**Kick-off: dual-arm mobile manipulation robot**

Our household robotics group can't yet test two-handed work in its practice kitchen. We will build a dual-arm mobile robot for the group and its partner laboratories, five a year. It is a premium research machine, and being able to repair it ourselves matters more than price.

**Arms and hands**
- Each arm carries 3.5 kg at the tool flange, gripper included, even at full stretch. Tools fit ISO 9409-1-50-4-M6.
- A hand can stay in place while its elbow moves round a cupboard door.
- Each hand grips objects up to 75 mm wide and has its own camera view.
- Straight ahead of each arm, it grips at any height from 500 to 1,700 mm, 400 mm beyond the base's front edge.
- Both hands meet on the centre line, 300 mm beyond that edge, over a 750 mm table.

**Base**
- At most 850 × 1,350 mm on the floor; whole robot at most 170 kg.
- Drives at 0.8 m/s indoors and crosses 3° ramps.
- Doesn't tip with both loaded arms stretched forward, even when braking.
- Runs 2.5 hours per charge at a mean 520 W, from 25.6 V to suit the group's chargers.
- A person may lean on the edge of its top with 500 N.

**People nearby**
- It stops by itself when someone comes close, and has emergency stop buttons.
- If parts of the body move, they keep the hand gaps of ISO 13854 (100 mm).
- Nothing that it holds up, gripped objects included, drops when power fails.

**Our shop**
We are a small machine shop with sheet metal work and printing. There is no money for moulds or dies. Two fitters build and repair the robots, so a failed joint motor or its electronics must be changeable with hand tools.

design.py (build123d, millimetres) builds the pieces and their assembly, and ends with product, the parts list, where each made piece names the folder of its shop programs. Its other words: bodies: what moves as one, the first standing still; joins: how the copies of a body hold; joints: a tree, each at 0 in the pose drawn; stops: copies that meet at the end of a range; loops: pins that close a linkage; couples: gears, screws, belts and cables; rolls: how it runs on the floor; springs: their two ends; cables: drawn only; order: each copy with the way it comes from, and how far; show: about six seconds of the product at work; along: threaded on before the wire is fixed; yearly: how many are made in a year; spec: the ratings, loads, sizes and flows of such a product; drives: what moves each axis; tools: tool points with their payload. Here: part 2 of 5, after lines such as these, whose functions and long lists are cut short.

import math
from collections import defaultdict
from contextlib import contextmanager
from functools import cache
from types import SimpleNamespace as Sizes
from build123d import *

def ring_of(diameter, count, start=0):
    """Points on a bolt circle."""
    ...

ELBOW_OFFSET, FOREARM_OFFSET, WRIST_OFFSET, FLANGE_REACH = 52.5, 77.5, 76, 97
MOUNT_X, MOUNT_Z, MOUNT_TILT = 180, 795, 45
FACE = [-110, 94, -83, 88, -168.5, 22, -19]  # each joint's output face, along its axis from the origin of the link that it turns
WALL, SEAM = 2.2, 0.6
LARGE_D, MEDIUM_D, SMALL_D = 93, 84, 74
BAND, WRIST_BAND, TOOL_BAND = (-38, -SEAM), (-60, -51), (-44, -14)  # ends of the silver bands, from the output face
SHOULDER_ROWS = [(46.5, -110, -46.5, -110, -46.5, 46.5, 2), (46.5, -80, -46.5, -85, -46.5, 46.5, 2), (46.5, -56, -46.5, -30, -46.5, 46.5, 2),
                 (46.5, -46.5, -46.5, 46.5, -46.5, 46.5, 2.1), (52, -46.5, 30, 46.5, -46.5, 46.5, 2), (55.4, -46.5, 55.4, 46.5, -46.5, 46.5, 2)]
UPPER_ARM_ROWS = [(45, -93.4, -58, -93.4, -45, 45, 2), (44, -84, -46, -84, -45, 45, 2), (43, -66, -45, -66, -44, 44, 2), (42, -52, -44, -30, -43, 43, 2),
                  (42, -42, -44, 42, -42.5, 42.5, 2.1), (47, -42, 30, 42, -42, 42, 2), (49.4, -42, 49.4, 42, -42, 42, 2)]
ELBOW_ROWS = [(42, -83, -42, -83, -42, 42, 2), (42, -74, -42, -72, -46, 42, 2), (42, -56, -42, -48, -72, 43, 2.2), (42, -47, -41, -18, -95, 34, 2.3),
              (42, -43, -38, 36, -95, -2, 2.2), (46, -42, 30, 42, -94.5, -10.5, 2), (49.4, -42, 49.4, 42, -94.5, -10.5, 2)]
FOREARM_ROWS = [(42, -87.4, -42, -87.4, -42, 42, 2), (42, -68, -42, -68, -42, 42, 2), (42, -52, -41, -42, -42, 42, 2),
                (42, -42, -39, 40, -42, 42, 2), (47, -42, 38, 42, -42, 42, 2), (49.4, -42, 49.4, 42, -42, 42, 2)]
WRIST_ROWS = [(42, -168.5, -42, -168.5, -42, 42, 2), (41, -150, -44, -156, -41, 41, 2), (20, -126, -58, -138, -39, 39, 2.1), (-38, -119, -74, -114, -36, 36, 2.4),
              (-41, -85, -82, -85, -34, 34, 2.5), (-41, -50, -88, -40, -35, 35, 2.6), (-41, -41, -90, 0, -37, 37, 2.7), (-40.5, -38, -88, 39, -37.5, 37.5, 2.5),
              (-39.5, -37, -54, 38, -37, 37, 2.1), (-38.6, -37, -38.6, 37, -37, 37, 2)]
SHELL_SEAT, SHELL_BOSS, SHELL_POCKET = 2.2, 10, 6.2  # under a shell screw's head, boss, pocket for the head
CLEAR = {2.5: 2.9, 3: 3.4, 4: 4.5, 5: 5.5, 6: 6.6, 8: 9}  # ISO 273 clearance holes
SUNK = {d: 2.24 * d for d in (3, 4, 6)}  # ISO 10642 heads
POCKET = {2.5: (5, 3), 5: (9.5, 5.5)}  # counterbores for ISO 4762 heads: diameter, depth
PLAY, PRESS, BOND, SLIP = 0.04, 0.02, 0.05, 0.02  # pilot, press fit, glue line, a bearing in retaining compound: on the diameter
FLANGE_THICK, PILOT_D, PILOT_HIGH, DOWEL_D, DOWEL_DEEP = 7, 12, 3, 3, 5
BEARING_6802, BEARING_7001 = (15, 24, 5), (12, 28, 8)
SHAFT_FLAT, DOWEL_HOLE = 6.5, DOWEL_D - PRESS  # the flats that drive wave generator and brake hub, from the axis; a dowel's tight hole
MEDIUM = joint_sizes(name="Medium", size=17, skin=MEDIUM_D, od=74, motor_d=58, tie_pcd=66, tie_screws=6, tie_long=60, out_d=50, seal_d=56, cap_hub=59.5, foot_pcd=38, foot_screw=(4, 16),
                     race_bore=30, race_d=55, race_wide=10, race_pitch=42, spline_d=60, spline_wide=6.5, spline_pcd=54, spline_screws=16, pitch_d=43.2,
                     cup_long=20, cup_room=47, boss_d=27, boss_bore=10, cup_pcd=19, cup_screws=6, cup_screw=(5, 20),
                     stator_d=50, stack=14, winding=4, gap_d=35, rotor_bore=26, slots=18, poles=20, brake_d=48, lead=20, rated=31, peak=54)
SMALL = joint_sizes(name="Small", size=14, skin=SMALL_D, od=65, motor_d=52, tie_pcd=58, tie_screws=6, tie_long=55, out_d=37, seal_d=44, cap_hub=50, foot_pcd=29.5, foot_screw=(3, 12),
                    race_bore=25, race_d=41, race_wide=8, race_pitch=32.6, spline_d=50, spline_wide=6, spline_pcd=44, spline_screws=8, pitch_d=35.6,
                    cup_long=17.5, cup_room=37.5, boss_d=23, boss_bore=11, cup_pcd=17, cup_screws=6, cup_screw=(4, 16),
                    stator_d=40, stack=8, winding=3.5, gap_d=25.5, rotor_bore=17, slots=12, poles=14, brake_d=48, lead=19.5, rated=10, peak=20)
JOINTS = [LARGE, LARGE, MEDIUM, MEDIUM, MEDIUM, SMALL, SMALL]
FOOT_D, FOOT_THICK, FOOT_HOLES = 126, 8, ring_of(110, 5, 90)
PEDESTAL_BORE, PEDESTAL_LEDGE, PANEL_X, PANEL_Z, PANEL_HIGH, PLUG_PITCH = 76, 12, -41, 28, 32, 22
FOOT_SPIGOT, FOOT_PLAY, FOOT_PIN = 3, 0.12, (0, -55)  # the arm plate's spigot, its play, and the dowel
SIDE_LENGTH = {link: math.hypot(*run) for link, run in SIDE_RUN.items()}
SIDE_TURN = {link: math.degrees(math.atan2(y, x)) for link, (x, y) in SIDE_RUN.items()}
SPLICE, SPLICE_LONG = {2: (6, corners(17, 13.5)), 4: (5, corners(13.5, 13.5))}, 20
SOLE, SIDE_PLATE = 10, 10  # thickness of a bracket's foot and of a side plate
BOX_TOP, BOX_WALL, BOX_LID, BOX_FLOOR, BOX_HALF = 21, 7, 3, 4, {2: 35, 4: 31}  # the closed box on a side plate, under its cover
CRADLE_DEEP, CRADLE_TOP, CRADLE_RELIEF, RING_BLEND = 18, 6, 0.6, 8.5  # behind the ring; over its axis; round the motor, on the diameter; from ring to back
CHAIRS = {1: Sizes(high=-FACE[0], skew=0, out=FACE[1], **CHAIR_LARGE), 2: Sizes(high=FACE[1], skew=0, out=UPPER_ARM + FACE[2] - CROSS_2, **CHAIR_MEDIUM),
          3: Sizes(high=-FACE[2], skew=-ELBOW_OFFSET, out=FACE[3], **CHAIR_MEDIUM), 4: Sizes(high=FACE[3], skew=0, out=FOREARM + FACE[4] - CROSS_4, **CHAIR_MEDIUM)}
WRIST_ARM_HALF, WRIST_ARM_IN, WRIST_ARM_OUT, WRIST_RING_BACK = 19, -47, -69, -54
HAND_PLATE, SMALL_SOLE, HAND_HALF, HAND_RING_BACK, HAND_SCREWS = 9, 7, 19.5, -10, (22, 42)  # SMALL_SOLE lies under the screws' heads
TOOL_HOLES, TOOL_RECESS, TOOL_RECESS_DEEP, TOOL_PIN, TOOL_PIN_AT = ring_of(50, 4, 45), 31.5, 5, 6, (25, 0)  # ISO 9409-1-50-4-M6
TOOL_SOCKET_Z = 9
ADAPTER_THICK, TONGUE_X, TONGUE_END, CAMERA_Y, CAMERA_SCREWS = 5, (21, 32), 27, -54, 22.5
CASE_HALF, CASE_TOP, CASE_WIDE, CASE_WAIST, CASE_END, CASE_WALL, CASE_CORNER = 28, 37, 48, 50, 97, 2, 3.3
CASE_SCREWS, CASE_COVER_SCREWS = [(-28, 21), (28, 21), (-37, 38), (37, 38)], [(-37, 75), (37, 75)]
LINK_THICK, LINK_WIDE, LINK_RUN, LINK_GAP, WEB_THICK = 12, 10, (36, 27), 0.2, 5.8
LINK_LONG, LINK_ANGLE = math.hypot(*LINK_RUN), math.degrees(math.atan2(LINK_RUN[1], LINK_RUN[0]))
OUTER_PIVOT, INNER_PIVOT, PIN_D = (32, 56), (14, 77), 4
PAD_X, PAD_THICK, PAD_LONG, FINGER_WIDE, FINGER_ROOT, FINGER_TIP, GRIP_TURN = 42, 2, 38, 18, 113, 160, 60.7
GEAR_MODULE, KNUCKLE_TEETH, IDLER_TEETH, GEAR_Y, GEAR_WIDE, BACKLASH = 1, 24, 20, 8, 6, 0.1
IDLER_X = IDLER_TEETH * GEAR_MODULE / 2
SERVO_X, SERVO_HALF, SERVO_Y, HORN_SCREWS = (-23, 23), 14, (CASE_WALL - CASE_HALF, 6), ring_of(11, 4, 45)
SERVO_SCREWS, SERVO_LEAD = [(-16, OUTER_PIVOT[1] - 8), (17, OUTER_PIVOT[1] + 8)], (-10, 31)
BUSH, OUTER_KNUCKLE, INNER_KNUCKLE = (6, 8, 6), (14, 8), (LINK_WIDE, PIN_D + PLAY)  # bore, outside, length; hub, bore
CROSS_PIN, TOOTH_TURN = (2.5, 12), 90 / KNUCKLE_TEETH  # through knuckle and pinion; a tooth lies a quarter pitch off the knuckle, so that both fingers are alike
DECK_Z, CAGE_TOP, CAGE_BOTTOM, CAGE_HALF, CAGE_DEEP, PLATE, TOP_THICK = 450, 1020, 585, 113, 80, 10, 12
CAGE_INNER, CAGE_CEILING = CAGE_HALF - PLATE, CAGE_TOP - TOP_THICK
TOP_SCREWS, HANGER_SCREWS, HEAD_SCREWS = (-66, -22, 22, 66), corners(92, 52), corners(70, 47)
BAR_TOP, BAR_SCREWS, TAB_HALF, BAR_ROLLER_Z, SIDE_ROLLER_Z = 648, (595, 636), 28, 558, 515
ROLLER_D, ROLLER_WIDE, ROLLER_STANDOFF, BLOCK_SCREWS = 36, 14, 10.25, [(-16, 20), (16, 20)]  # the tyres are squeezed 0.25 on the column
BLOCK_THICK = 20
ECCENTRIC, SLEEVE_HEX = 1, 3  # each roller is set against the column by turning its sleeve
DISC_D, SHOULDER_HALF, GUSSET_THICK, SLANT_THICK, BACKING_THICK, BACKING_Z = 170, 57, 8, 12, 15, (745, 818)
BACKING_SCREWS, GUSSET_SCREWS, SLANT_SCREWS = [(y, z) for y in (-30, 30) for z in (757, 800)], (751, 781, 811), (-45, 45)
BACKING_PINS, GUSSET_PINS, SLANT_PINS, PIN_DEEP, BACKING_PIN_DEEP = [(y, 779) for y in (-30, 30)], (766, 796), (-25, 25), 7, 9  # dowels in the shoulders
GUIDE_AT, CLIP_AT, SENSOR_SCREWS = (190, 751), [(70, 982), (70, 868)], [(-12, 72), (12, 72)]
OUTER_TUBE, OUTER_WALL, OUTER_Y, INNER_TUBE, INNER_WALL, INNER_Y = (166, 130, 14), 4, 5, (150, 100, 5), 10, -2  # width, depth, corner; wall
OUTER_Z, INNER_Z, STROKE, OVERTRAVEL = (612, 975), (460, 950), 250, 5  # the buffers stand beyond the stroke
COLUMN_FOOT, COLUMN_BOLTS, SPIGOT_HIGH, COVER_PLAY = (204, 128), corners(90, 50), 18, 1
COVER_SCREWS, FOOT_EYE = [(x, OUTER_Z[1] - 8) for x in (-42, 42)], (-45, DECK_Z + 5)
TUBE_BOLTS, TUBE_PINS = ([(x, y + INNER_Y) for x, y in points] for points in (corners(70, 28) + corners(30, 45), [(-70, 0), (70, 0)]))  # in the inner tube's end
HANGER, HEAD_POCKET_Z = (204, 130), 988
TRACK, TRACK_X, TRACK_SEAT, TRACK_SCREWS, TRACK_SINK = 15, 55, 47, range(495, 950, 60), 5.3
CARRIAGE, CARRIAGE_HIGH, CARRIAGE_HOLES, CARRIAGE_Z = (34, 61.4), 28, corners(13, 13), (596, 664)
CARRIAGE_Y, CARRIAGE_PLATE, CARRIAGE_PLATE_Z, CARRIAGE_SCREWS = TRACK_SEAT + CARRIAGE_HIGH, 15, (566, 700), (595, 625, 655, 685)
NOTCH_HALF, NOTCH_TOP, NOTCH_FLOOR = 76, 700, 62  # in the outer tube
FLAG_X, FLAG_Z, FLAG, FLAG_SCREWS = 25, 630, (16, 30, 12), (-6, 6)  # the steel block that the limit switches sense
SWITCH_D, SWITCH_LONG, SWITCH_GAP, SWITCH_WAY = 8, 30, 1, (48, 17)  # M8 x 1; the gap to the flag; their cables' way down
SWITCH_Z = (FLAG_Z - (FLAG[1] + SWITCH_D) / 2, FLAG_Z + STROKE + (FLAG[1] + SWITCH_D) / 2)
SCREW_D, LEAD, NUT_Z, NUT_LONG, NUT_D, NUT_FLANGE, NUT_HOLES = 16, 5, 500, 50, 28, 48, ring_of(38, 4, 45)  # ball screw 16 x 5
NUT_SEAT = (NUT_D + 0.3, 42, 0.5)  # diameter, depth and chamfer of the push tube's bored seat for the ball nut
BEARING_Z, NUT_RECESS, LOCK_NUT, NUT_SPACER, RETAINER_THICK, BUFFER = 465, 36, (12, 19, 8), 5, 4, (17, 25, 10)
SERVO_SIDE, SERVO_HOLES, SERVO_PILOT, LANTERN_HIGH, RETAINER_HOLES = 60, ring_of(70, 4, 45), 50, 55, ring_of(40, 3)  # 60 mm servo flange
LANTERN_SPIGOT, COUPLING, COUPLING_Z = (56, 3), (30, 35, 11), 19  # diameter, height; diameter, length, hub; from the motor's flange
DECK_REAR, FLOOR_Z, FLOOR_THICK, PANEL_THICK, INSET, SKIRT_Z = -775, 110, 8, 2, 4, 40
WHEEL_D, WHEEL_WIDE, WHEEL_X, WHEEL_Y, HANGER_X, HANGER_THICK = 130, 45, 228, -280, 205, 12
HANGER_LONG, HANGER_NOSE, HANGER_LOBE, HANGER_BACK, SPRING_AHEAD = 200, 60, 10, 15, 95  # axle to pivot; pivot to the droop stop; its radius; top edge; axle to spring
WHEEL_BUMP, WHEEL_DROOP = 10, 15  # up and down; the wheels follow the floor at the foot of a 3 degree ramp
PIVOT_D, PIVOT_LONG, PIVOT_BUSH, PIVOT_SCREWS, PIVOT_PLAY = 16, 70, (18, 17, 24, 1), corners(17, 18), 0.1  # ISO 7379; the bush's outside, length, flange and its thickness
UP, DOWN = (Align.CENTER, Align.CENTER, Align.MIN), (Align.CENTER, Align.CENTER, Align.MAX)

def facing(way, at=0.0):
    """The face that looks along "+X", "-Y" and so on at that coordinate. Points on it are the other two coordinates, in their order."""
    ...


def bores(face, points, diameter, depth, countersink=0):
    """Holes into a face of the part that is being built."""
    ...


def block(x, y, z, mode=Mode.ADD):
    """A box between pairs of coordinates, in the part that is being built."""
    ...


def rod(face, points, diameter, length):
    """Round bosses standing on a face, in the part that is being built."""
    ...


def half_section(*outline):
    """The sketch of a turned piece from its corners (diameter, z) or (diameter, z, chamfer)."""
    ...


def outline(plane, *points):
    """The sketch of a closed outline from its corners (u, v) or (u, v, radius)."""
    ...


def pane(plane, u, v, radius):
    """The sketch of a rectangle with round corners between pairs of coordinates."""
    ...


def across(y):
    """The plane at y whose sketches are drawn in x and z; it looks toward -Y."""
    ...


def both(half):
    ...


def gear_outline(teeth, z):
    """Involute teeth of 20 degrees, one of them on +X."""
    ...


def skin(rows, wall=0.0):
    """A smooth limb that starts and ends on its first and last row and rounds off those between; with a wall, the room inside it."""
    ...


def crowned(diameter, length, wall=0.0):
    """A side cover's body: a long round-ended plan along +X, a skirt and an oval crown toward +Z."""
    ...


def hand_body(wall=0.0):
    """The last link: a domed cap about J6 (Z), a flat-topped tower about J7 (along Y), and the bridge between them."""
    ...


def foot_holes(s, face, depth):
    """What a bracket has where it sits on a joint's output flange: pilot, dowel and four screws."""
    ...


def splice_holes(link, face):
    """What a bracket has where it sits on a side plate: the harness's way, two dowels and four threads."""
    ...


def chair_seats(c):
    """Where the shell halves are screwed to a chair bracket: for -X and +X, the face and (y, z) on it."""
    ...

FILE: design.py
def seat_holes(seats, axis="X"):
    """The shell screws' threads."""
    for way, places in seats.items():
        for at, *point in places:
            bores(facing("-+"[way > 0] + axis, at), [point], 3, 9)


def make_chair_bracket(link):
    """A foot, two cheeks and a back that carries the ring of the next joint. Behind the ring a cradle leads its load into the cheeks, and leaves the driver a way to the foot."""
    c = CHAIRS[link]
    s, floor, front = c.holds, SOLE - c.high, c.out + c.holds.seat
    if c.skew:
        back = [(-c.outer, -c.high), (c.outer, -c.high), (c.outer, -60, 6), (-27, -20), (c.skew, 0), (-73.5, -25), (-c.outer, -68, 6)]
        cheeks = [(-c.outer, -c.high), (c.outer, -c.high), (c.outer, -60, 2), (c.inner, -60, 2), (c.inner, floor, c.corner), (-c.inner, floor, c.corner), (-c.inner, c.top), (-50, c.top), (-50, -46.5), (-c.outer, -68, 6)]
    else:
        back = [(-c.outer, -c.high), (c.outer, -c.high), (c.outer, 0), (-c.outer, 0)]
        cheeks = [(-c.outer, -c.high), (c.outer, -c.high), (c.outer, c.top), (c.inner, c.top), (c.inner, floor, c.corner), (-c.inner, floor, c.corner), (-c.inner, c.top), (-c.outer, c.top)]
    cradle = (c.back - CRADLE_DEEP, c.back)
    with BuildSketch() as ring, Locations((c.skew, 0)):
        Circle(s.od / 2)
        Rectangle(s.od - 1, s.od + 1, mode=Mode.INTERSECT)  # flats for the shells
    with BuildPart() as bracket:
        with BuildSketch(across(front)):
            add(ring.sketch)
        extrude(amount=front - c.heel)
        with BuildSketch(across(c.heel)) as plate:
            add([ring.sketch, outline(Plane.XY, *back)])
            fillet([v for v in plate.vertices() if v.Y < c.top and abs(math.hypot(v.X - c.skew, v.Y) - s.od / 2) < 0.01], RING_BLEND)
        extrude(amount=c.heel - cradle[0])
        block((c.skew - s.od, c.skew + s.od), cradle, (CRADLE_TOP, s.od), Mode.SUBTRACT)
        block((-c.inner, c.outer if c.skew else c.inner), cradle, (-c.high, CRADLE_TOP), Mode.SUBTRACT)
        extrude(outline(across(c.back), *cheeks), amount=c.back - c.toe, dir=(0, -1, 0))
        bores(facing("+Y", front), [(c.skew, 0)], s.motor_d, front - c.back)
        bores(facing("+Y", c.back), [(c.skew, 0)], s.motor_d + CRADLE_RELIEF, c.back - c.toe)
        bores(facing("+Y", front), [(c.skew + x, z) for x, z in s.ties], 3, front - c.back)
        if link in SPLICE:
            splice_holes(link, facing("-Z", -c.high))
        else:
            foot_holes(c.foot, facing("-Z", -c.high), SOLE)
        seat_holes(chair_seats(c))
    return bracket.part


WRIST_SEATS = {way: [(way * WRIST_ARM_HALF, (WRIST_ARM_IN + WRIST_ARM_OUT) / 2, -58), (way * WRIST_ARM_HALF, 0, FACE[4] + 7)] for way in (-1, 1)}
HAND_SEATS = {way: [(way * HAND_HALF, x, FACE[5] + HAND_PLATE / 2) for x in HAND_SCREWS] for way in (-1, 1)}


def make_wrist_bracket():
    """The forearm's cranked bar, which steps aside for the hand to swing past."""
    s, sole, front = SMALL, FACE[4], FACE[5] + SMALL.seat
    with BuildPart() as bracket:
        extrude(outline(Plane.YZ, (20, sole), (20, sole + SOLE), (-20, sole + SOLE, 4.5), (-20, -134, 8), (WRIST_ARM_IN, -114, 10), (WRIST_ARM_IN, -15), (WRIST_ARM_OUT, -15),
                        (WRIST_ARM_OUT, -109, 14), (-34, -156, 10), (-34, sole)), amount=WRIST_ARM_HALF, both=True)
        rod(facing("-Y", front), [(0, 0)], s.od, front - WRIST_RING_BACK)
        fillet([e for e in bracket.edges().filter_by(Axis.Y) if e.center().Z < 0 and abs(math.hypot(e.center().X, e.center().Z) - s.od / 2) < 0.01 and e.center().Y < WRIST_ARM_IN], 6.5)
        bores(facing("+Y", front), [(0, 0)], s.motor_d, front - WRIST_ARM_OUT)
        bores(facing("+Y", front), s.ties, 3, 12)
        foot_holes(MEDIUM, facing("-Z", sole), SOLE)
        seat_holes(WRIST_SEATS)
    return bracket.part


def make_hand_bracket():
    s, low, high = SMALL, FACE[5], FACE[5] + HAND_PLATE
    front = FLANGE_REACH + FACE[6] + s.seat
    with BuildPart() as bracket:
        extrude(outline(across(0), (-HAND_HALF, low), (40, low, 6), (50, 10), (WRIST_OFFSET - 8, high), (-HAND_HALF, high)), amount=HAND_HALF, both=True)
        block((HAND_SCREWS[1] + 5, WRIST_OFFSET), (-HAND_HALF, HAND_RING_BACK), (0, high), Mode.SUBTRACT)  # way for the harness
        rod(facing("-Y", front), [(WRIST_OFFSET, 0)], s.od, front - HAND_RING_BACK)
        fillet([e for e in bracket.edges().filter_by(Axis.Y) if e.center().Z > 5 and abs(math.hypot(e.center().X - WRIST_OFFSET, e.center().Z) - s.od / 2) < 0.01 and e.center().Y < HAND_HALF - 5], 4.5)
        bores(facing("+Y", front), [(WRIST_OFFSET, 0)], s.motor_d, front + HAND_HALF)
        bores(facing("+Y", front), [(WRIST_OFFSET + x, z) for x, z in s.ties], 3, 12)
        foot_holes(s, facing("-Z", low), HAND_PLATE)
        bores(facing("+Z", high), s.feet, SHELL_POCKET, HAND_PLATE - SMALL_SOLE)
        bores(facing("+Z", high), [(0, 0)], PILOT_D, HAND_PLATE, countersink=PILOT_D + 3)  # the harness bends over this edge
        seat_holes(HAND_SEATS, "Y")
    return bracket.part


def swung(link, points, x=0):
    """A link's points on its side plate, about the pitch axis or the cross barrel at x."""
    return [(x + (v := Vector(*p).rotate(Axis.Z, -SIDE_TURN[link])).X, v.Y) for p in points]


def box_plan(link, half, z):
    """The sketch of a round-ended outline about a side plate's two axes."""
    with BuildSketch(Plane.XY.offset(z)) as plan:
        with Locations((SIDE_LENGTH[link] / 2, 0)):
            SlotCenterToCenter(SIDE_LENGTH[link], 2 * half)
    return plan.sketch


def lid_screws(link):
    """Five round each end, and one more along each side."""
    long, circle = SIDE_LENGTH[link], 2 * BOX_HALF[link] - BOX_WALL
    end = ring_of(circle, 8, -90)[:5]
    return [(long + x, y) for x, y in end] + [(-x, y) for x, y in end] + [(long / 2, y) for y in both(circle / 2)]


def make_side_plate(link):
    """Bridges from a pitch joint's output to the cross barrel; its inner face shows. Its wall and lid make a closed box of it, through which the harness runs."""
    s, long, room = JOINTS[link - 1], SIDE_LENGTH[link], BOX_HALF[link] - BOX_WALL
    half = s.skin / 2 - WALL - 0.1
    with BuildPart() as plate:
        extrude(box_plan(link, half, 0), amount=SIDE_PLATE)
        extrude(box_plan(link, BOX_HALF[link], SIDE_PLATE), amount=BOX_TOP - SIDE_PLATE)
        extrude(box_plan(link, room, SIDE_PLATE), amount=BOX_TOP - SIDE_PLATE, mode=Mode.SUBTRACT)
        extrude(pane(Plane.XY.offset(BOX_FLOOR), (s.out_d / 2, long - MEDIUM.out_d / 2), both(room), 8), amount=SIDE_PLATE, mode=Mode.SUBTRACT)
        top = facing("+Z", SIDE_PLATE)
        bores(top, [(0, 0), (long, 0)], PILOT_D, SIDE_PLATE)
        bores(top, swung(link, s.feet), CLEAR[s.foot_screw[0]], SIDE_PLATE)
        bores(top, swung(link, [s.dowel]), DOWEL_D + PLAY, SIDE_PLATE)
        bores(top, swung(link, SPLICE[link][1], long), CLEAR[SPLICE[link][0]], SIDE_PLATE)
        bores(top, swung(link, [(0, y) for y in both(MEDIUM.dowel[1])], long), DOWEL_HOLE, SIDE_PLATE)
        bores(facing("+Z", BOX_TOP), lid_screws(link), 3, 10)
        seat_holes({way: [(way * half, long / 2, SIDE_PLATE / 2)] for way in (-1, 1)}, "Y")
    return plate.part


def make_box_lid(link):
    with BuildPart() as lid:
        extrude(box_plan(link, BOX_HALF[link] + 0.3, BOX_TOP), amount=BOX_LID)
        bores(facing("+Z", BOX_TOP + BOX_LID), lid_screws(link), CLEAR[3], BOX_LID, countersink=SUNK[3])
    return lid.part


def make_side_cover(link):
    diameter, long = JOINTS[link - 1].skin, SIDE_LENGTH[link]
    with BuildPart() as cover:
        add(crowned(diameter, long))
        add(crowned(diameter, long, WALL), mode=Mode.SUBTRACT)
        for way in (-1, 1):
            bores(facing("-+"[way > 0] + "Y", way * diameter / 2), [(long / 2, SIDE_PLATE / 2)], CLEAR[3], 4, countersink=SUNK[3])
    return cover.part


def shell_seats(link):
    return WRIST_SEATS if link == 5 else HAND_SEATS if link == 6 else chair_seats(CHAIRS[link])


@cache
def hollow_link(link):
    """A link's whole skin, with the bosses that reach in to its bracket."""
    rows = {1: SHOULDER_ROWS, 2: UPPER_ARM_ROWS, 3: ELBOW_ROWS, 4: FOREARM_ROWS, 5: WRIST_ROWS}.get(link)
    seats = [(facing("-+"[way > 0] + ("X" if rows else "Y"), at), [point]) for way, places in shell_seats(link).items() for at, *point in places]
    with BuildPart() as room:
        add(skin(rows, WALL) if rows else hand_body(WALL))
        for face, point in seats:
            with Locations(*map(face, point)):
                Cylinder(SHELL_BOSS / 2, 40, align=UP, mode=Mode.SUBTRACT)
    with BuildPart() as shell:
        add(skin(rows) if rows else hand_body())
        add(room.part, mode=Mode.SUBTRACT)
        for face, point in seats:
            with Locations(*map(face, point)):
                Cylinder(CLEAR[3] / 2, SHELL_SEAT, align=UP, mode=Mode.SUBTRACT)
                with Locations((0, 0, SHELL_SEAT)):
                    Cylinder(SHELL_POCKET / 2, 40, align=UP, mode=Mode.SUBTRACT)
    return shell.part


def make_shell(link, way):
    """One half of a link's skin."""
    gap, far = way * 0.05, way * 200
    if link == 6:
        side = outline(Plane.XY.offset(100), (-200, gap), (200, gap), (200, far), (-200, far))
    else:
        skew = -ELBOW_OFFSET * (link == 3)
        step = [(gap, gap - 80), (gap + skew, gap - 44)] if skew else []
        side = outline(across(-100), (gap, -200), *step, (gap + skew, 200), (far, 200), (far, -200))
    with BuildPart() as half:
        add(hollow_link(link))
        extrude(side, amount=200, dir=(0, 0, -1) if link == 6 else (0, 1, 0), mode=Mode.INTERSECT)
    return half.part


def make_tool_flange():
    s, face, skirt = SMALL, -FACE[6], TOOL_BAND[1] + SEAM
    with BuildPart() as flange:
        revolve(half_section((s.od + 1, skirt), (s.skin, skirt, 0.5), (s.skin, face, 1), (TOOL_RECESS, face, 0.5), (TOOL_RECESS, face - TOOL_RECESS_DEEP),
                             (PILOT_D, face - TOOL_RECESS_DEEP), (PILOT_D, 0, 0.4), (s.od + 1, 0)), Axis.Z)
        bores(facing("+Z", face), TOOL_HOLES, 6, face)
        bores(facing("+Z", face), [TOOL_PIN_AT], TOOL_PIN, 7)
        bores(facing("+Z", face), s.feet, CLEAR[3], face)
        bores(facing("+Z", face), s.feet, SHELL_POCKET, face - SMALL_SOLE)
        bores(facing("-Z"), [s.dowel], DOWEL_D + PLAY, DOWEL_DEEP)
        bores(facing("-X", -s.skin / 2), [(0, TOOL_SOCKET_Z)], 6.5, s.skin / 2)  # way to the tool socket
        bores(facing("-X", -s.skin / 2), [(0, TOOL_SOCKET_Z)], 8, 12)
    return flange.part


def make_round_plug(thread, body, long):
    """A panel socket with its plug screwed on; its thread points to -z."""
    with BuildPart() as plug:
        revolve(half_section((0, -6), (thread, -6, 0.5), (thread, 0), (body + 1, 0), (body + 1, 3), (thread, 3), (thread, 0.2 * long), (body + 1, 0.2 * long, 0.5), (body + 1, 0.5 * long, 0.5),
                             (body - 1, 0.5 * long), (body - 1, 0.8 * long), (0.6 * body, long), (0, long)), Axis.Z)
    return plug.part


# ================================================================ gripper
def make_adapter():
    """The black plate between tool flange and gripper, with the camera's tab."""
    with BuildPart() as adapter:
        with BuildSketch() as plan:
            Circle(SMALL_D / 2 + 0.5)
            with Locations((0, CAMERA_Y / 2 - 5)):
                RectangleRounded(2 * CAMERA_SCREWS + 13, 10 - CAMERA_Y, 5)
            fillet([v for v in plan.vertices() if -30 < v.Y < -15], 6)
        extrude(amount=ADAPTER_THICK)
        rod(facing("-Z"), [(0, 0)], TOOL_RECESS - PLAY, TOOL_RECESS_DEEP - 1)
        for way in (-1, 1):
            block([way * x for x in TONGUE_X], both(LINK_THICK / 2 + LINK_GAP), (ADAPTER_THICK, TONGUE_END))
        top = facing("+Z", ADAPTER_THICK)
        bores(top, TOOL_HOLES, CLEAR[6], ADAPTER_THICK)
        bores(top, [(x, CAMERA_Y) for x in both(CAMERA_SCREWS)], CLEAR[3], ADAPTER_THICK)
        bores(facing("-Z"), [TOOL_PIN_AT], TOOL_PIN + PLAY, 7)
        bores(facing("+Y", 10), CASE_SCREWS[:2], CLEAR[3], 20)
    return adapter.part


def case_outline(plane):
    return outline(plane, (-CASE_TOP, ADAPTER_THICK), (CASE_TOP, ADAPTER_THICK), (CASE_WIDE, CASE_WAIST, 30), (CASE_WIDE, CASE_END, 10), (-CASE_WIDE, CASE_END, 10), (-CASE_WIDE, CASE_WAIST, 30))


def case_room(y, *bosses):
    """The sketch of a pocket inside the case's wall, as a cutter leaves it round the bosses (points, diameter)."""
    with BuildSketch(across(y)) as room:
        add(case_outline(Plane.XY))
        offset(amount=-CASE_WALL - CASE_CORNER)
        for points, diameter in ((CASE_SCREWS[:2], 11), (CASE_SCREWS[2:], 8), *bosses):
            with Locations(*points):
                Circle(diameter / 2 + CASE_CORNER, mode=Mode.SUBTRACT)
        offset(amount=CASE_CORNER)
    return room.sketch


def make_gripper_case(way):
    """The half on that side of y = 0: +1 holds the gears against a web, -1 the servo on its floor."""
    slot, z, deep, web = LINK_THICK / 2 + LINK_GAP, OUTER_PIVOT[1], CASE_HALF - CASE_WALL, GEAR_Y + GEAR_WIDE + LINK_GAP
    outer, inner, idler = [(x, z) for x in both(OUTER_PIVOT[0])], [(x, INNER_PIVOT[1]) for x in both(INNER_PIVOT[0])], [(-IDLER_X, z)]
    pocket = lambda sketch, depth: extrude(sketch, amount=depth, dir=(0, way, 0), mode=Mode.SUBTRACT)
    inside, outside = lambda y=0: facing("+-"[way > 0] + "Y", way * y), facing("-+"[way > 0] + "Y", deep if way > 0 else -CASE_HALF)
    with BuildPart() as case:
        extrude(case_outline(across(0)), amount=deep if way > 0 else CASE_HALF, dir=(0, way, 0))
        if way < 0:
            chamfer(case.faces().sort_by(Axis.Y)[0].edges(), 2)
        pocket(pane(across(0), both(60), (z - 10, CASE_END + 10), 4), slot)  # the links swing here
        pocket(pane(across(0), both(TONGUE_X[1] + 1.5), (-5, TONGUE_END + 4), 4), slot)
        pocket(pane(across(0), both(SERVO_X[1] + 1.5), (-5, 15), 4), deep)  # room for the flange screws' heads
        if way > 0:
            pocket(case_room(0, (inner, 9)), web)
            pocket(case_room(web + CASE_WALL, (outer, 12), (idler, 9), (CASE_COVER_SCREWS, 7)), deep)
            bores(outside, [(IDLER_X, z)], 17, deep)  # the horn's screws
            bores(inside(web), idler, PIN_D - PRESS, deep)
            bores(outside, CASE_SCREWS, CLEAR[3], deep)
            bores(outside, CASE_COVER_SCREWS, 3, deep)
        else:
            pocket(case_room(0, (inner, 9), (outer, 13)), deep)
            bores(inside(), CASE_SCREWS, 3, 18)
            bores(outside, SERVO_SCREWS, CLEAR[2.5], CASE_WALL)
            bores(facing("-X", -CASE_WIDE), [SERVO_LEAD], 5, CASE_WIDE - 10)  # the servo's lead comes in here
        mouth = inside(web if way > 0 else slot)
        bores(mouth, outer, BUSH[1], BUSH[2], countersink=BUSH[1] + 0.6)  # the bushes stop on a shoulder
        bores(mouth, outer, BUSH[0] + 0.5, deep if way > 0 else BUSH[2] + 3)
        bores(inside(), inner, PIN_D + (PLAY if way > 0 else -PRESS), deep if way > 0 else 15)
    return case.part


def make_gripper_cover():
    """Drawn flat: y is the gripper's z."""
    with BuildPart() as cover:
        extrude(case_outline(Plane.XY), amount=CASE_WALL)
        bores(facing("+Z", CASE_WALL), CASE_SCREWS + CASE_COVER_SCREWS, CLEAR[3], CASE_WALL)
    return cover.part


def make_knuckle(hub, bore):
    """A forked link along +X; it turns about Z."""
    with BuildPart() as knuckle:
        with BuildSketch():
            with Locations((LINK_LONG / 2, 0)):
                SlotCenterToCenter(LINK_LONG, LINK_WIDE)
            Circle(hub / 2)
        extrude(amount=LINK_THICK / 2, both=True)
        with BuildSketch(Plane.XZ):
            with Locations((LINK_LONG, 0)):
                SlotOverall(40, WEB_THICK + 2 * LINK_GAP)
        extrude(amount=hub, both=True, mode=Mode.SUBTRACT)
        bores(facing("+Z", LINK_THICK / 2), [(0, 0)], bore, LINK_THICK)
        bores(facing("+Z", LINK_THICK / 2), [(LINK_LONG, 0)], PIN_D - PRESS, LINK_THICK)
        if (hub, bore) == OUTER_KNUCKLE:
            bores(facing("+Y", hub / 2), [(0, 0)], CROSS_PIN[0] - PRESS, hub)
    return knuckle.part


def make_finger():
    """Drawn open, at +X."""
    (ax, az), (bx, bz) = ((x + LINK_RUN[0], z + LINK_RUN[1]) for x, z in (OUTER_PIVOT, INNER_PIVOT))
    face = PAD_X + PAD_THICK
    with BuildPart() as finger:
        with BuildSketch(across(0)):
            with Locations(((ax + bx) / 2, (az + bz) / 2)):
                SlotCenterToCenter(math.hypot(ax - bx, az - bz), LINK_WIDE, rotation=math.degrees(math.atan2(bz - az, bx - ax)))
            with Locations((bx, (bz + FINGER_ROOT) / 2)):
                Rectangle(LINK_WIDE, FINGER_ROOT - bz)
        extrude(amount=WEB_THICK / 2, both=True)
        extrude(outline(across(0), (face, FINGER_ROOT), (bx + 6, FINGER_ROOT), (bx + 6, FINGER_TIP - 14, 10), (face + 5, FINGER_TIP, 2), (face, FINGER_TIP)), amount=FINGER_WIDE / 2, both=True)
        bores(facing("+Y", WEB_THICK / 2), [(ax, az), (bx, bz)], PIN_D + PLAY, WEB_THICK)
    return finger.part


def make_finger_pad():
    with BuildPart() as pad:
        extrude(pane(Plane.XY, both(PAD_LONG / 2), both(FINGER_WIDE / 2), 2), amount=PAD_THICK)
    return pad.part


def make_knuckle_gear():
    """A pinion with its journals and the seat of the outer knuckle."""
    journal, seat, top = BUSH[0] - PLAY, OUTER_KNUCKLE[1] - SLIP, GEAR_Y + GEAR_WIDE
    with BuildPart() as gear:
        revolve(half_section((0, -13), (journal, -13, 0.4), (journal, -LINK_THICK / 2), (seat, -LINK_THICK / 2, 0.3), (seat, LINK_THICK / 2), (12, LINK_THICK / 2), (12, top),
                             (journal, top), (journal, top + 7, 0.4), (0, top + 7)), Axis.Z)
        extrude(gear_outline(KNUCKLE_TEETH, GEAR_Y), amount=GEAR_WIDE, dir=(0, 0, 1))
        bores(lambda point: Rot(0, 0, -TOOTH_TURN) * facing("+Y", seat / 2)(point), [(0, 0)], CROSS_PIN[0] - PRESS, seat)
    return gear.part


def make_idler_gear():
    with BuildPart() as gear:
        extrude(gear_outline(IDLER_TEETH, GEAR_Y), amount=GEAR_WIDE, dir=(0, 0, 1))
        rod(facing("-Z", GEAR_Y), [(0, 0)], 10, GEAR_Y - SERVO_Y[1] - LINK_GAP)
        bores(facing("+Z", GEAR_Y + GEAR_WIDE), [(0, 0)], PIN_D + PLAY, 10)
    return gear.part


def make_drive_gear():
    with BuildPart() as gear:
        extrude(gear_outline(IDLER_TEETH, GEAR_Y), amount=GEAR_WIDE, dir=(0, 0, 1))
        bores(facing("+Z", GEAR_Y + GEAR_WIDE), [(0, 0)], 6 + PLAY, GEAR_WIDE)
        bores(facing("+Z", GEAR_Y + GEAR_WIDE), HORN_SCREWS, CLEAR[2.5], GEAR_WIDE)
    return gear.part


def make_servo_case():
    z = OUTER_PIVOT[1]
    with BuildPart() as case:
        extrude(pane(across(SERVO_Y[1]), SERVO_X, (z - SERVO_HALF, z + SERVO_HALF), 3), amount=SERVO_Y[1] - SERVO_Y[0], dir=(0, -1, 0))
        bores(facing("+Y", SERVO_Y[1]), [(IDLER_X, z)], 16.1, 5)
        bores(facing("-Y", SERVO_Y[0]), SERVO_SCREWS, 2.5, 7)
        rod(facing("-Z", z - SERVO_HALF), [(IDLER_X, -15)], 18, 10)  # the brake on its motor's tail
    return case.part


def make_servo_horn():
    with BuildPart() as horn:
        revolve(half_section((0, SERVO_Y[1] - 4.9), (16, SERVO_Y[1] - 4.9), (16, GEAR_Y), (6, GEAR_Y), (6, GEAR_Y + 3, 0.3), (0, GEAR_Y + 3)), Axis.Z)
        bores(facing("+Z", GEAR_Y), HORN_SCREWS, 2.5, 5.5)
    return horn.part


def make_wrist_camera():
    """Looks along +Z."""
    with BuildPart() as camera:
        with BuildSketch():
            SlotOverall(90, 25)
        extrude(amount=25)
        block((44, 62), both(4), (3, 13))  # its plug
        bores(facing("+Z", 25), [(-30, 0), (-12, 0), (20, 0), (33, 0)], 8, 1)
        bores(facing("-Z"), [(x, 0) for x in both(CAMERA_SCREWS)], 3, 6)
    return camera.part

# ================================================================ torso
def make_top_plate():
    with BuildPart() as plate:
        extrude(pane(Plane.XY, both(CAGE_HALF), both(CAGE_DEEP), 2), amount=TOP_THICK)
        for y in ((-60, -14), (14, 60)):
            extrude(pane(Plane.XY, both(76), y, 6), amount=TOP_THICK, mode=Mode.SUBTRACT)
        top = facing("+Z", TOP_THICK)
        bores(top, [(x, y) for x in both(CAGE_HALF - PLATE / 2) for y in TOP_SCREWS], CLEAR[5], TOP_THICK)
        bores(top, HANGER_SCREWS, 6, TOP_THICK)
        bores(top, SENSOR_SCREWS, CLEAR[3], TOP_THICK)
    return plate.part


def make_cage_side():
    """Drawn flat: x is the robot's y, y its height."""
    with BuildPart() as plate:
        extrude(outline(Plane.XY, (-CAGE_DEEP, CAGE_BOTTOM), (-TAB_HALF, CAGE_BOTTOM, 6), (-TAB_HALF, SIDE_ROLLER_Z - 12, 4), (TAB_HALF, SIDE_ROLLER_Z - 12, 4), (TAB_HALF, CAGE_BOTTOM, 6),
                        (CAGE_DEEP, CAGE_BOTTOM), (CAGE_DEEP, CAGE_CEILING), (-CAGE_DEEP, CAGE_CEILING)), amount=PLATE)
        for u in ((-58, -9), (9, 58)):
            for v in ((610, 725), (862, 985)):
                extrude(pane(Plane.XY, u, v, 8), amount=PLATE, mode=Mode.SUBTRACT)
        top = facing("+Z", PLATE)
        bores(top, BACKING_SCREWS, 6, PLATE)
        bores(top, [(u, SIDE_ROLLER_Z + v) for u, v in BLOCK_SCREWS], CLEAR[5], PLATE)
        bores(top, CLIP_AT, 4, PLATE)
        bores(top, BACKING_PINS, PIN_D - PRESS, PLATE)
        bores(facing("+Y", CAGE_CEILING), [(u, PLATE / 2) for u in TOP_SCREWS], 5, 18)
        for way, heights in ((-1, BAR_SCREWS), (1, CARRIAGE_SCREWS)):
            bores(facing("-+"[way > 0] + "X", way * CAGE_DEEP), [(v, PLATE / 2) for v in heights], 5, 15)
    return plate.part


def make_cage_bar():
    """Ties the two sides together behind; drawn flat."""
    with BuildPart() as bar:
        extrude(outline(Plane.XY, (-CAGE_HALF, CAGE_BOTTOM, 3), (-TAB_HALF, CAGE_BOTTOM, 6), (-TAB_HALF, BAR_ROLLER_Z - 14, 4), (TAB_HALF, BAR_ROLLER_Z - 14, 4), (TAB_HALF, CAGE_BOTTOM, 6),
                        (CAGE_HALF, CAGE_BOTTOM, 3), (CAGE_HALF, BAR_TOP, 3), (-CAGE_HALF, BAR_TOP, 3)), amount=PLATE)
        for u in ((-94, -13), (13, 94)):
            extrude(pane(Plane.XY, u, (603, 631), 8), amount=PLATE, mode=Mode.SUBTRACT)
        bores(facing("+Z", PLATE), [(u, v) for u in both(CAGE_HALF - PLATE / 2) for v in BAR_SCREWS] + [(u, BAR_ROLLER_Z + v) for u, v in BLOCK_SCREWS], CLEAR[5], PLATE)
    return bar.part


CARRIAGES = [(x, z) for x in both(TRACK_X) for z in CARRIAGE_Z]
CARRIAGE_BOLTS = [(x + u, z + v) for x, z in CARRIAGES for u, v in CARRIAGE_HOLES]
CARRIAGE_TIES = [(u, v) for u in both(CAGE_HALF - PLATE / 2) for v in CARRIAGE_SCREWS]
FLAG_BOLTS = [(-FLAG_X, FLAG_Z + v) for v in FLAG_SCREWS]


def make_carriage_plate():
    """Ties the two sides together in front, and carries the cage on the four carriages; drawn flat."""
    (low, high), half = CARRIAGE_PLATE_Z, TRACK_X + 20
    with BuildPart() as plate:
        extrude(outline(Plane.XY, (-half, low, 6), (half, low, 6), (half, CAGE_BOTTOM, 10), (CAGE_HALF, CAGE_BOTTOM, 3), (CAGE_HALF, high, 3), (-CAGE_HALF, high, 3), (-CAGE_HALF, CAGE_BOTTOM, 3),
                        (-half, CAGE_BOTTOM, 10)), amount=CARRIAGE_PLATE)
        for way in (-1, 1):
            block((way * (CAGE_INNER - 0.1), way * CAGE_HALF), CARRIAGE_PLATE_Z, (0, CAGE_DEEP - CARRIAGE_Y), Mode.SUBTRACT)  # rebates for the sides
        top = facing("+Z", CARRIAGE_PLATE)
        bores(top, CARRIAGE_BOLTS, CLEAR[4], CARRIAGE_PLATE)
        bores(top, CARRIAGE_TIES, CLEAR[5], CARRIAGE_PLATE)
        bores(top, FLAG_BOLTS, CLEAR[4], CARRIAGE_PLATE)
    return plate.part


def make_roller_block():
    """Hangs from the face z = 0; the rollers' axis lies along X."""
    with BuildPart() as part:
        block(both(TAB_HALF), (-10, 30), (0, -BLOCK_THICK))
        bores(facing("+Z"), BLOCK_SCREWS, 5, BLOCK_THICK)
        for way in (-1, 1):
            bores(facing("-+"[way > 0] + "X", way * TAB_HALF), [(ECCENTRIC, -ROLLER_STANDOFF)], 6, 19)
    return part.part


def make_roller_tyre():
    with BuildPart() as tyre:
        revolve(half_section((12.1, 1.5), (19, 1.5), (19, 1), (26, 1), (26, 2), (28, 2), (28, 1), (ROLLER_D, 1, 0.8), (ROLLER_D, 1 + ROLLER_WIDE, 0.8), (28, 1 + ROLLER_WIDE), (28, ROLLER_WIDE),
                             (26, ROLLER_WIDE), (26, 1 + ROLLER_WIDE), (19, 1 + ROLLER_WIDE), (19, 0.5 + ROLLER_WIDE), (12.1, 0.5 + ROLLER_WIDE)), Axis.Z)
    return tyre.part


def make_roller_sleeve():
    with BuildPart() as sleeve:
        rod(facing("+Z"), [(0, 0)], 12, ROLLER_WIDE + 2)
        with BuildSketch(Plane.XY.offset(ROLLER_WIDE + 2)):
            RegularPolygon(7, 6, major_radius=False)
        extrude(amount=SLEEVE_HEX)
        bores(facing("-Z"), [(0, ECCENTRIC)], 6, ROLLER_WIDE + 2 + SLEEVE_HEX)
    return sleeve.part


def make_shoulder_disc():
    with BuildPart() as disc:
        rod(facing("+Z"), [(0, MOUNT_Z)], DISC_D, PLATE)
        bores(facing("+Z", PLATE), BACKING_SCREWS, CLEAR[6], PLATE)
        bores(facing("+Z", PLATE), BACKING_PINS, CLEAR[4], PLATE)  # the dowels pass on to the shoulder block
    return disc.part


def make_shoulder_block():
    with BuildPart() as part:
        block(both(SHOULDER_HALF), BACKING_Z, (0, BACKING_THICK))
        bores(facing("+Z", BACKING_THICK), BACKING_SCREWS, CLEAR[6], BACKING_THICK)
        bores(facing("-Z"), BACKING_PINS[:1], PIN_D + PLAY, BACKING_PIN_DEEP)
        with BuildSketch(), Locations(BACKING_PINS[1]):  # a slot for the second dowel, which only keeps the block from turning
            SlotCenterToCenter(1.5, PIN_D + PLAY)
        extrude(amount=BACKING_PIN_DEEP, mode=Mode.SUBTRACT)
        for way in (-1, 1):
            bores(facing("-+"[way > 0] + "X", way * SHOULDER_HALF), [(z, BACKING_THICK / 2) for z in GUSSET_SCREWS], 6, 17)
            bores(facing("-+"[way > 0] + "X", way * SHOULDER_HALF), [(z, BACKING_THICK / 2) for z in GUSSET_PINS], PIN_D - PRESS, PIN_DEEP)
    return part.part


def on_slope(along, below):
    """(x, z) of a point of the right shoulder: up the slope from the arm's axis, and below its mounting face."""
    tilt = math.radians(MOUNT_TILT)
    return MOUNT_X - along * math.cos(tilt) - below * math.sin(tilt), MOUNT_Z + along * math.sin(tilt) - below * math.cos(tilt)


GUSSET_HOLES, GUSSET_DOWELS = ([(CAGE_HALF + PLATE + BACKING_THICK / 2, z) for z in heights] + [on_slope(s, SLANT_THICK / 2) for s in slope]
                               for heights, slope in ((GUSSET_SCREWS, SLANT_SCREWS), (GUSSET_PINS, SLANT_PINS)))


def make_gusset():
    """Drawn flat: x outward, y upward."""
    back, low, high = CAGE_HALF + PLATE, on_slope(-FOOT_D / 2, SLANT_THICK), on_slope(FOOT_D / 2, 0.3)
    with BuildPart() as gusset:
        extrude(outline(Plane.XY, (back, low[1]), (*low, 2), (*on_slope(-FOOT_D / 2, 0.3), 2), (*high, 2), (back, high[1])), amount=GUSSET_THICK)
        bores(facing("+Z", GUSSET_THICK), GUSSET_HOLES, CLEAR[6], GUSSET_THICK)
        bores(facing("+Z", GUSSET_THICK), GUSSET_DOWELS, PIN_D + PLAY, GUSSET_THICK)
        bores(facing("+Z", GUSSET_THICK), [GUIDE_AT], 5, GUSSET_THICK)
    return gusset.part


def make_arm_plate():
    """Its spigot and dowel hold the arm on the slope and give it its place again after a refit."""
    with BuildPart() as plate:
        rod(facing("+Z"), [(0, 0)], PEDESTAL_BORE - FOOT_PLAY, FOOT_SPIGOT)
        chamfer(plate.edges().sort_by(Axis.Z)[-1], 0.5)
        block(both(SHOULDER_HALF), both(FOOT_D / 2), (0, -SLANT_THICK))
        bores(facing("+Z"), FOOT_HOLES, 5, SLANT_THICK)
        bores(facing("+Z"), [FOOT_PIN], PIN_D - PRESS, PIN_DEEP)
        bores(facing("+Z", FOOT_SPIGOT), [(0, 0)], 50, SLANT_THICK + FOOT_SPIGOT)
        for way in (-1, 1):
            edge = facing("-+"[way > 0] + "X", way * SHOULDER_HALF)
            bores(edge, [(s, -SLANT_THICK / 2) for s in SLANT_SCREWS], 6, 17)
            bores(edge, [(s, -SLANT_THICK / 2) for s in SLANT_PINS], PIN_D - PRESS, PIN_DEEP)
    return plate.part


def make_cable_guide():
    with BuildPart() as guide:
        revolve(half_section((CLEAR[5], 0), (12, 0), (12, 14), (26, 14, 1), (26, 24, 3), (9.5, 24), (9.5, 18), (CLEAR[5], 18)), Axis.Z)
    return guide.part


def make_cable_clip():
    with BuildPart() as clip:
        block((-6, 14), both(6), (0, 2))
        with Locations((14, 0, 7)):
            Cylinder(7, 12, rotation=(90, 0, 0))
            Cylinder(3, 12, rotation=(90, 0, 0), mode=Mode.SUBTRACT)
        bores(facing("+Z", 2), [(0, 0)], CLEAR[4], 2)
    return clip.part


def make_top_camera():
    with BuildPart() as camera:
        extrude(pane(Plane.XY, both(19), (45, 85), 5), amount=30)
        chamfer(camera.faces().sort_by(Axis.Z)[-1].edges(), 3)
        block((19, 48), (54, 74), (6, 24))  # its plug
        rod(facing("+X", 48), [(64, 15)], 14, 30)
        rod(facing("+Y", 85), [(0, 15)], 18, 6)
        bores(facing("-Z"), SENSOR_SCREWS, 3, 6)
    return camera.part


def rounded_box(size, z, less=0.0, y=0.0):
    """The sketch of an outline (width, depth, corner) at z about that y, made smaller all round."""
    return pane(Plane.XY.offset(z), both(size[0] / 2 - less), [y + v for v in both(size[1] / 2 - less)], size[2] - less)


INNER_BACK, INNER_FRONT, OUTER_BACK = INNER_Y - INNER_TUBE[1] / 2, INNER_Y + INNER_TUBE[1] / 2, OUTER_Y - OUTER_TUBE[1] / 2
SCREW_SHOULDER, SCREW_END = BEARING_Z + 2 * BEARING_7001[2], DECK_Z - 12
SCREW_TOP = NUT_Z + NUT_LONG + STROKE + OVERTRAVEL + BUFFER[2]


def make_inner_tube():
    """The mast. The rails' seats, their shoulders and the end that it stands on are milled in one set-up, so the extrusion's tolerance doesn't reach the guide."""
    half, front = INNER_TUBE[0] / 2, facing("+Y", INNER_FRONT)
    with BuildPart() as tube:
        extrude(rounded_box(INNER_TUBE, INNER_Z[0], y=INNER_Y), amount=INNER_Z[1] - INNER_Z[0])
        block(both(half - INNER_WALL), (INNER_BACK + INNER_WALL, INNER_FRONT - INNER_WALL), INNER_Z, Mode.SUBTRACT)
        for way in (-1, 1):
            block((way * (TRACK_X - TRACK / 2), way * half), (TRACK_SEAT, INNER_FRONT), INNER_Z, Mode.SUBTRACT)
        bores(facing("+Y", TRACK_SEAT), [(x, z) for x in both(TRACK_X) for z in TRACK_SCREWS], 4, INNER_WALL)
        bores(front, [(FLAG_X, z) for z in SWITCH_Z], SWITCH_D, INNER_WALL)
        bores(facing("-Z", INNER_Z[0]), TUBE_BOLTS, 5, 16)
        bores(facing("-Z", INNER_Z[0]), TUBE_PINS, PIN_D + PLAY, PIN_DEEP)
    return tube.part


def make_outer_tube():
    """A cover that rises with the cage, clear of the mast; the carriages reach through a notch in its front."""
    with BuildPart() as tube:
        extrude(rounded_box(OUTER_TUBE, OUTER_Z[0], y=OUTER_Y), amount=OUTER_Z[1] - OUTER_Z[0])
        extrude(rounded_box(OUTER_TUBE, OUTER_Z[0], OUTER_WALL, OUTER_Y), amount=OUTER_Z[1] - OUTER_Z[0], mode=Mode.SUBTRACT)
        extrude(pane(across(NOTCH_FLOOR), both(NOTCH_HALF), (OUTER_Z[0] - 20, NOTCH_TOP), 6), amount=10, dir=(0, 1, 0), mode=Mode.SUBTRACT)
        bores(facing("-Y", OUTER_BACK), COVER_SCREWS, CLEAR[5], OUTER_WALL)
    return tube.part


def track_section(play):
    """The rail's outline, from its seat outward along +Y."""
    half, waist = TRACK / 2 + play, TRACK / 2 - 2 + play
    side = [(half, 0), (half, 6), (waist, 8), (waist, 10.5), (half, 12.5), (half, TRACK + play)]
    return side + [(-x, y) for x, y in side[::-1]]


def make_guide_rail():
    with BuildPart() as rail:
        extrude(outline(Plane.XY.offset(INNER_Z[0]), *track_section(0)), amount=INNER_Z[1] - INNER_Z[0], dir=(0, 0, 1))
        for diameter, depth in ((CLEAR[4], TRACK), (7.5, TRACK_SINK)):
            bores(facing("+Y", TRACK), [(0, z) for z in TRACK_SCREWS], diameter, depth)
    return rail.part


def make_guide_carriage():
    wide, long = CARRIAGE
    with BuildPart() as carriage:
        block(both(wide / 2), (4.3, CARRIAGE_HIGH), both(20))
        block(both(wide / 2 - 0.5), (4.3, CARRIAGE_HIGH - 1), both(long / 2))  # end caps and seals
        extrude(outline(Plane.XY, *track_section(PLAY)), amount=long, both=True, mode=Mode.SUBTRACT)
        bores(facing("+Y", CARRIAGE_HIGH), CARRIAGE_HOLES, 4, 6)
    return carriage.part


SWITCH_OUT = CARRIAGE_Y - FLAG[2] - SWITCH_GAP - INNER_FRONT  # how far a limit switch stands out of the mast


def make_limit_switch():
    """A threaded inductive switch that looks along +Z, with its lock nut on z = 0."""
    with BuildPart() as switch:
        revolve(half_section((0, SWITCH_OUT - SWITCH_LONG), (SWITCH_D, SWITCH_OUT - SWITCH_LONG, 0.5), (SWITCH_D, SWITCH_OUT, 0.5), (0, SWITCH_OUT)), Axis.Z)
        with BuildSketch():
            RegularPolygon(6.5, 6, major_radius=False)
        extrude(amount=3)
    return switch.part


def make_limit_flag():
    wide, high, thick = FLAG
    with BuildPart() as flag:
        extrude(rounded_box((wide, high, 2), 0), amount=thick)
        bores(facing("+Z", thick), [(0, v) for v in FLAG_SCREWS], 4, thick)
    return flag.part


def make_column_strip(length):
    with BuildPart() as strip:
        Box(6, 1, length, align=(Align.CENTER, Align.MAX, Align.MIN))
    return strip.part


def make_column_foot():
    top, under = SCREW_SHOULDER - 0.1, facing("-Z", DECK_Z)
    with BuildPart() as foot:
        extrude(rounded_box((*COLUMN_FOOT, 6), DECK_Z), amount=INNER_Z[0] - DECK_Z)
        extrude(rounded_box((SERVO_SIDE + 6, SERVO_SIDE + 6, 6), INNER_Z[0]), amount=top - INNER_Z[0])
        bores(facing("+Z", top), [(0, 0)], BEARING_7001[1], top - BEARING_Z)
        bores(facing("+Z", BEARING_Z), [(0, 0)], BEARING_7001[1] - 4, BEARING_Z - DECK_Z)
        bores(under, [(0, 0)], NUT_RECESS, BEARING_Z - 4 - DECK_Z)  # room for a socket on the lock nut
        bores(under, [(0, 0)], LANTERN_SPIGOT[0], LANTERN_SPIGOT[1] + 0.5)
        bores(facing("+Z", INNER_Z[0]), COLUMN_BOLTS, CLEAR[6], PLATE)
        bores(facing("+Z", INNER_Z[0]), TUBE_PINS, PIN_D - PRESS, PIN_DEEP)
        bores(facing("+Z", top), RETAINER_HOLES, 4, 12)
        bores(under, SERVO_HOLES, 5, 15)
        bores(under, TUBE_BOLTS, CLEAR[5], PLATE)
        bores(under, TUBE_BOLTS, *POCKET[5])
        bores(under, [SWITCH_WAY], PILOT_D + 1, PLATE)
        bores(facing("-Y", -COLUMN_FOOT[1] / 2), [FOOT_EYE], 5, 10)  # earthing point
    return foot.part


def make_bearing_retainer():
    """Clamps the outer rings, and carries the lower buffer."""
    relief, bore = BEARING_7001[1] - 4, SCREW_D + 2
    with BuildPart() as ring:
        revolve(half_section((relief, 0), (54, 0), (54, RETAINER_THICK), (bore, RETAINER_THICK), (bore, 1), (relief, 1)), Axis.Z)
        bores(facing("+Z", RETAINER_THICK), RETAINER_HOLES, CLEAR[4], RETAINER_THICK, countersink=SUNK[4])
    return ring.part


def make_motor_lantern():
    """Its bore takes the motor's pilot and its spigot enters the column foot, which centres the motor on the ball screw."""
    (spigot, high), (_, long, hub) = LANTERN_SPIGOT, COUPLING
    with BuildPart() as lantern:
        rod(facing("+Z", LANTERN_HIGH), [(0, 0)], spigot - PLAY, high)
        chamfer(lantern.edges().sort_by(Axis.Z)[-1], 0.5)
        block(both(SERVO_SIDE / 2), both(SERVO_SIDE / 2), (0, LANTERN_HIGH))
        bores(facing("-Z"), [(0, 0)], SERVO_PILOT + PLAY, LANTERN_HIGH + high)
        bores(facing("+Z", LANTERN_HIGH), SERVO_HOLES, CLEAR[5], LANTERN_HIGH)
        bores(facing("+X", SERVO_SIDE / 2), [(0, COUPLING_Z + z) for z in (hub / 2, long - hub / 2)], 9, 10)  # for the coupling's key
    return lantern.part


def make_column_head():
    """The outer tube is screwed against the back of its spigot, and has play on the other three sides."""
    top, low, seat = CAGE_CEILING - PLATE, OUTER_Z[1] - SPIGOT_HIGH, OUTER_BACK + OUTER_WALL
    with BuildPart() as head:
        extrude(rounded_box(OUTER_TUBE, OUTER_Z[1], y=OUTER_Y), amount=top - OUTER_Z[1])
        extrude(rounded_box((*OUTER_TUBE[:2], OUTER_TUBE[2] + 2), low, OUTER_WALL + COVER_PLAY, OUTER_Y - COVER_PLAY), amount=SPIGOT_HIGH)
        extrude(rounded_box((124, 80, 12), low), amount=HEAD_POCKET_Z - low, mode=Mode.SUBTRACT)
        bores(facing("+Z", top), NUT_HOLES, CLEAR[5], top - HEAD_POCKET_Z)
        bores(facing("+Z", top), HEAD_SCREWS, 6, 17)
        bores(facing("-Y", seat), COVER_SCREWS, 5, 13)
    return head.part


def make_hanger_plate():
    """The silver plate on the column, from which the cage hangs."""
    with BuildPart() as plate:
        extrude(rounded_box((*HANGER, 5), 0), amount=PLATE)
        bores(facing("+Z", PLATE), [(0, 0)], 54, PLATE)
        bores(facing("+Z", PLATE), HANGER_SCREWS, CLEAR[6], PLATE)
        bores(facing("+Z", PLATE), HEAD_SCREWS, CLEAR[6], PLATE, countersink=SUNK[6])
    return plate.part


def make_push_tube():
    """Both ends are faced, so that the ball nut hangs square under the column head."""
    low, (seat, deep, lead_in) = NUT_Z + PLATE, NUT_SEAT
    with BuildPart() as tube:
        revolve(half_section((seat, low, lead_in), (NUT_FLANGE, low), (NUT_FLANGE, HEAD_POCKET_Z), (NUT_D, HEAD_POCKET_Z), (NUT_D, low + deep), (seat, low + deep)), Axis.Z)
        bores(facing("-Z", low), NUT_HOLES, 5, 16)
        bores(facing("+Z", HEAD_POCKET_Z), NUT_HOLES, 5, 16)
    return tube.part


def make_ball_screw():
    with BuildPart() as screw:
        revolve(half_section((0, SCREW_END), (10, SCREW_END, 0.5), (10, DECK_Z), (12, DECK_Z, 0.5), (12, SCREW_SHOULDER), (SCREW_D, SCREW_SHOULDER), (SCREW_D, SCREW_TOP),
                             (6, SCREW_TOP), (6, SCREW_TOP - 14), (0, SCREW_TOP - 14)), Axis.Z)
        with BuildSketch(Plane.XY.offset(SCREW_END)):
            RegularPolygon(2.5, 6, major_radius=False)  # a key holds the screw here while its lock nut is tightened
        extrude(amount=6, mode=Mode.SUBTRACT)
    return screw.part


def make_ball_nut():
    with BuildPart() as nut:
        revolve(half_section((SCREW_D + 0.1, 0), (NUT_FLANGE, 0), (NUT_FLANGE, PLATE), (NUT_D - 0.1, PLATE), (NUT_D - 0.1, NUT_LONG, 0.5), (SCREW_D + 0.1, NUT_LONG)), Axis.Z)
        bores(facing("+Z", PLATE), NUT_HOLES, CLEAR[5], PLATE)
    return nut.part


def make_coupling():
    """Two clamp hubs whose jaws interlock, so that the brake holds the lift even if the spider between them fails."""  # jaws and spider are drawn as one
    outside, long, hub = COUPLING
    with BuildPart() as coupling:
        revolve(half_section((14, 0), (outside, 0, 0.5), (outside, hub), (outside - 1, hub), (outside - 1, long - hub), (outside, long - hub), (outside, long, 0.5), (10, long),
                             (10, hub + 1.5), (14, hub + 1.5)), Axis.Z)
    return coupling.part


def make_servo_motor(long, gear=0):
    """A 60 mm servo motor with brake and encoder, hanging from its flange at z = 0; with `gear`, behind a planetary gear of that length."""
    with BuildPart() as motor:
        extrude(pane(Plane.XY, both(SERVO_SIDE / 2), both(SERVO_SIDE / 2), 4), amount=-8)
        rod(facing("-Z", -8), [(0, 0)], SERVO_SIDE - 1, gear + 12)
        with BuildSketch(Plane.XY.offset(-gear - 20)) as section:
            Rectangle(SERVO_SIDE, SERVO_SIDE)
            chamfer(section.vertices(), 17.5)
        extrude(amount=gear + 45 - long)
        rod(facing("+Z", -long), [(0, 0)], 52, 25)
        rod(facing("+Z"), [(0, 0)], SERVO_PILOT, 3)
        block(both(9), (20, SERVO_SIDE / 2), (2 - long, 25 - long))  # its sockets
        bores(facing("+Z", 3), [(0, 0)], 17.1, 40)
        bores(facing("+Z"), SERVO_HOLES, CLEAR[5], 8)
    return motor.part


def make_motor_shaft():
    with BuildPart() as shaft:
        revolve(half_section((0, -36.9), (17, -36.9), (17, 4), (14, 4), (14, 30, 0.5), (0, 30)), Axis.Z)
    return shaft.part


# ================================================================ base
WHEEL_SEAT, WHEEL_HUB = WHEEL_X - HANGER_X, WHEEL_WIDE - 10  # the wheel's inner face, from the gear's flange; its hub's length


def make_wheel_shaft():
    with BuildPart() as shaft:
        end = WHEEL_SEAT + WHEEL_HUB - 1
        revolve(half_section((0, -36.9), (17, -36.9), (17, WHEEL_SEAT), (14, WHEEL_SEAT), (14, end, 0.5), (5, end), (5, end - 14), (0, end - 14)), Axis.Z)
        block((5, 9), both(2.5), (WHEEL_SEAT + 2, end - 3))  # key, DIN 6885
    return shaft.part


def make_drive_wheel():
    with BuildPart() as wheel:
        revolve(half_section((14, 0), (36, 0), (36, 12), (100, 12), (100, 0), (WHEEL_D, 0, 3), (WHEEL_D, WHEEL_WIDE, 3), (100, WHEEL_WIDE), (100, 24), (36, 24), (36, WHEEL_HUB), (14, WHEEL_HUB)), Axis.Z)
        block((0, 9.3), both(2.5), (0, WHEEL_HUB), Mode.SUBTRACT)
    return wheel.part


def make_wheel_hanger():
    """The trailing arm, drawn flat about the axle: x is forward and y up. The lobes over the axle and on the nose stop it on the floor plate."""
    half, nose, room = SERVO_SIDE / 2 + 3, HANGER_LONG + HANGER_NOSE, FLOOR_Z - WHEEL_D / 2 - HANGER_LOBE
    lobes = [(0, room - WHEEL_BUMP), (nose, high := room - WHEEL_DROOP * HANGER_NOSE / HANGER_LONG)]
    with BuildPart() as arm:
        extrude(outline(Plane.XY, (-half, -half, 6), (half, -half), (HANGER_LONG + 16, -22, 15), (nose + 6, high - 6), (nose - 6, high + 6), (HANGER_LONG, 22), (HANGER_LONG - 50, HANGER_BACK),
                        (half + 12, HANGER_BACK, 10), (half, half, 6), (-half, half, 6)), amount=HANGER_THICK)
        rod(facing("+Z"), lobes, 2 * HANGER_LOBE, HANGER_THICK)
        top = facing("+Z", HANGER_THICK)
        bores(top, [(0, 0)], SERVO_PILOT + 0.2, HANGER_THICK)
        bores(top, SERVO_HOLES, 5, HANGER_THICK)
        bores(top, [(HANGER_LONG, 0)], 12, HANGER_THICK)
        bores(facing("+Y", HANGER_BACK), [(SPRING_AHEAD, HANGER_THICK / 2)], 4, 14)
    return arm.part


def make_pivot_block():
    """Hangs under the floor plate; the arm's pivot lies along Z, and y is up."""
    half, top = PIVOT_LONG / 2 - PIVOT_PLAY - PIVOT_BUSH[3], FLOOR_Z - WHEEL_D / 2
    with BuildPart() as part:
        extrude(outline(Plane.XY, (-25, top), (-25, -18, 12), (25, -18, 12), (25, top)), amount=half, both=True)
        bores(facing("+Z", half), [(0, 0)], PIVOT_BUSH[0] - PRESS, 2 * half)
        bores(facing("+Y", top), PIVOT_SCREWS, 6, 17)
    return part.part


def make_pivot_bush():
    outside, long, flange, thick = PIVOT_BUSH
    with BuildPart() as bush:
        revolve(half_section((PIVOT_D + PLAY, thick), (flange, thick), (flange, 0), (outside, 0), (outside, thick - long, 0.4), (PIVOT_D + PLAY, thick - long)), Axis.Z)
    return bush.part
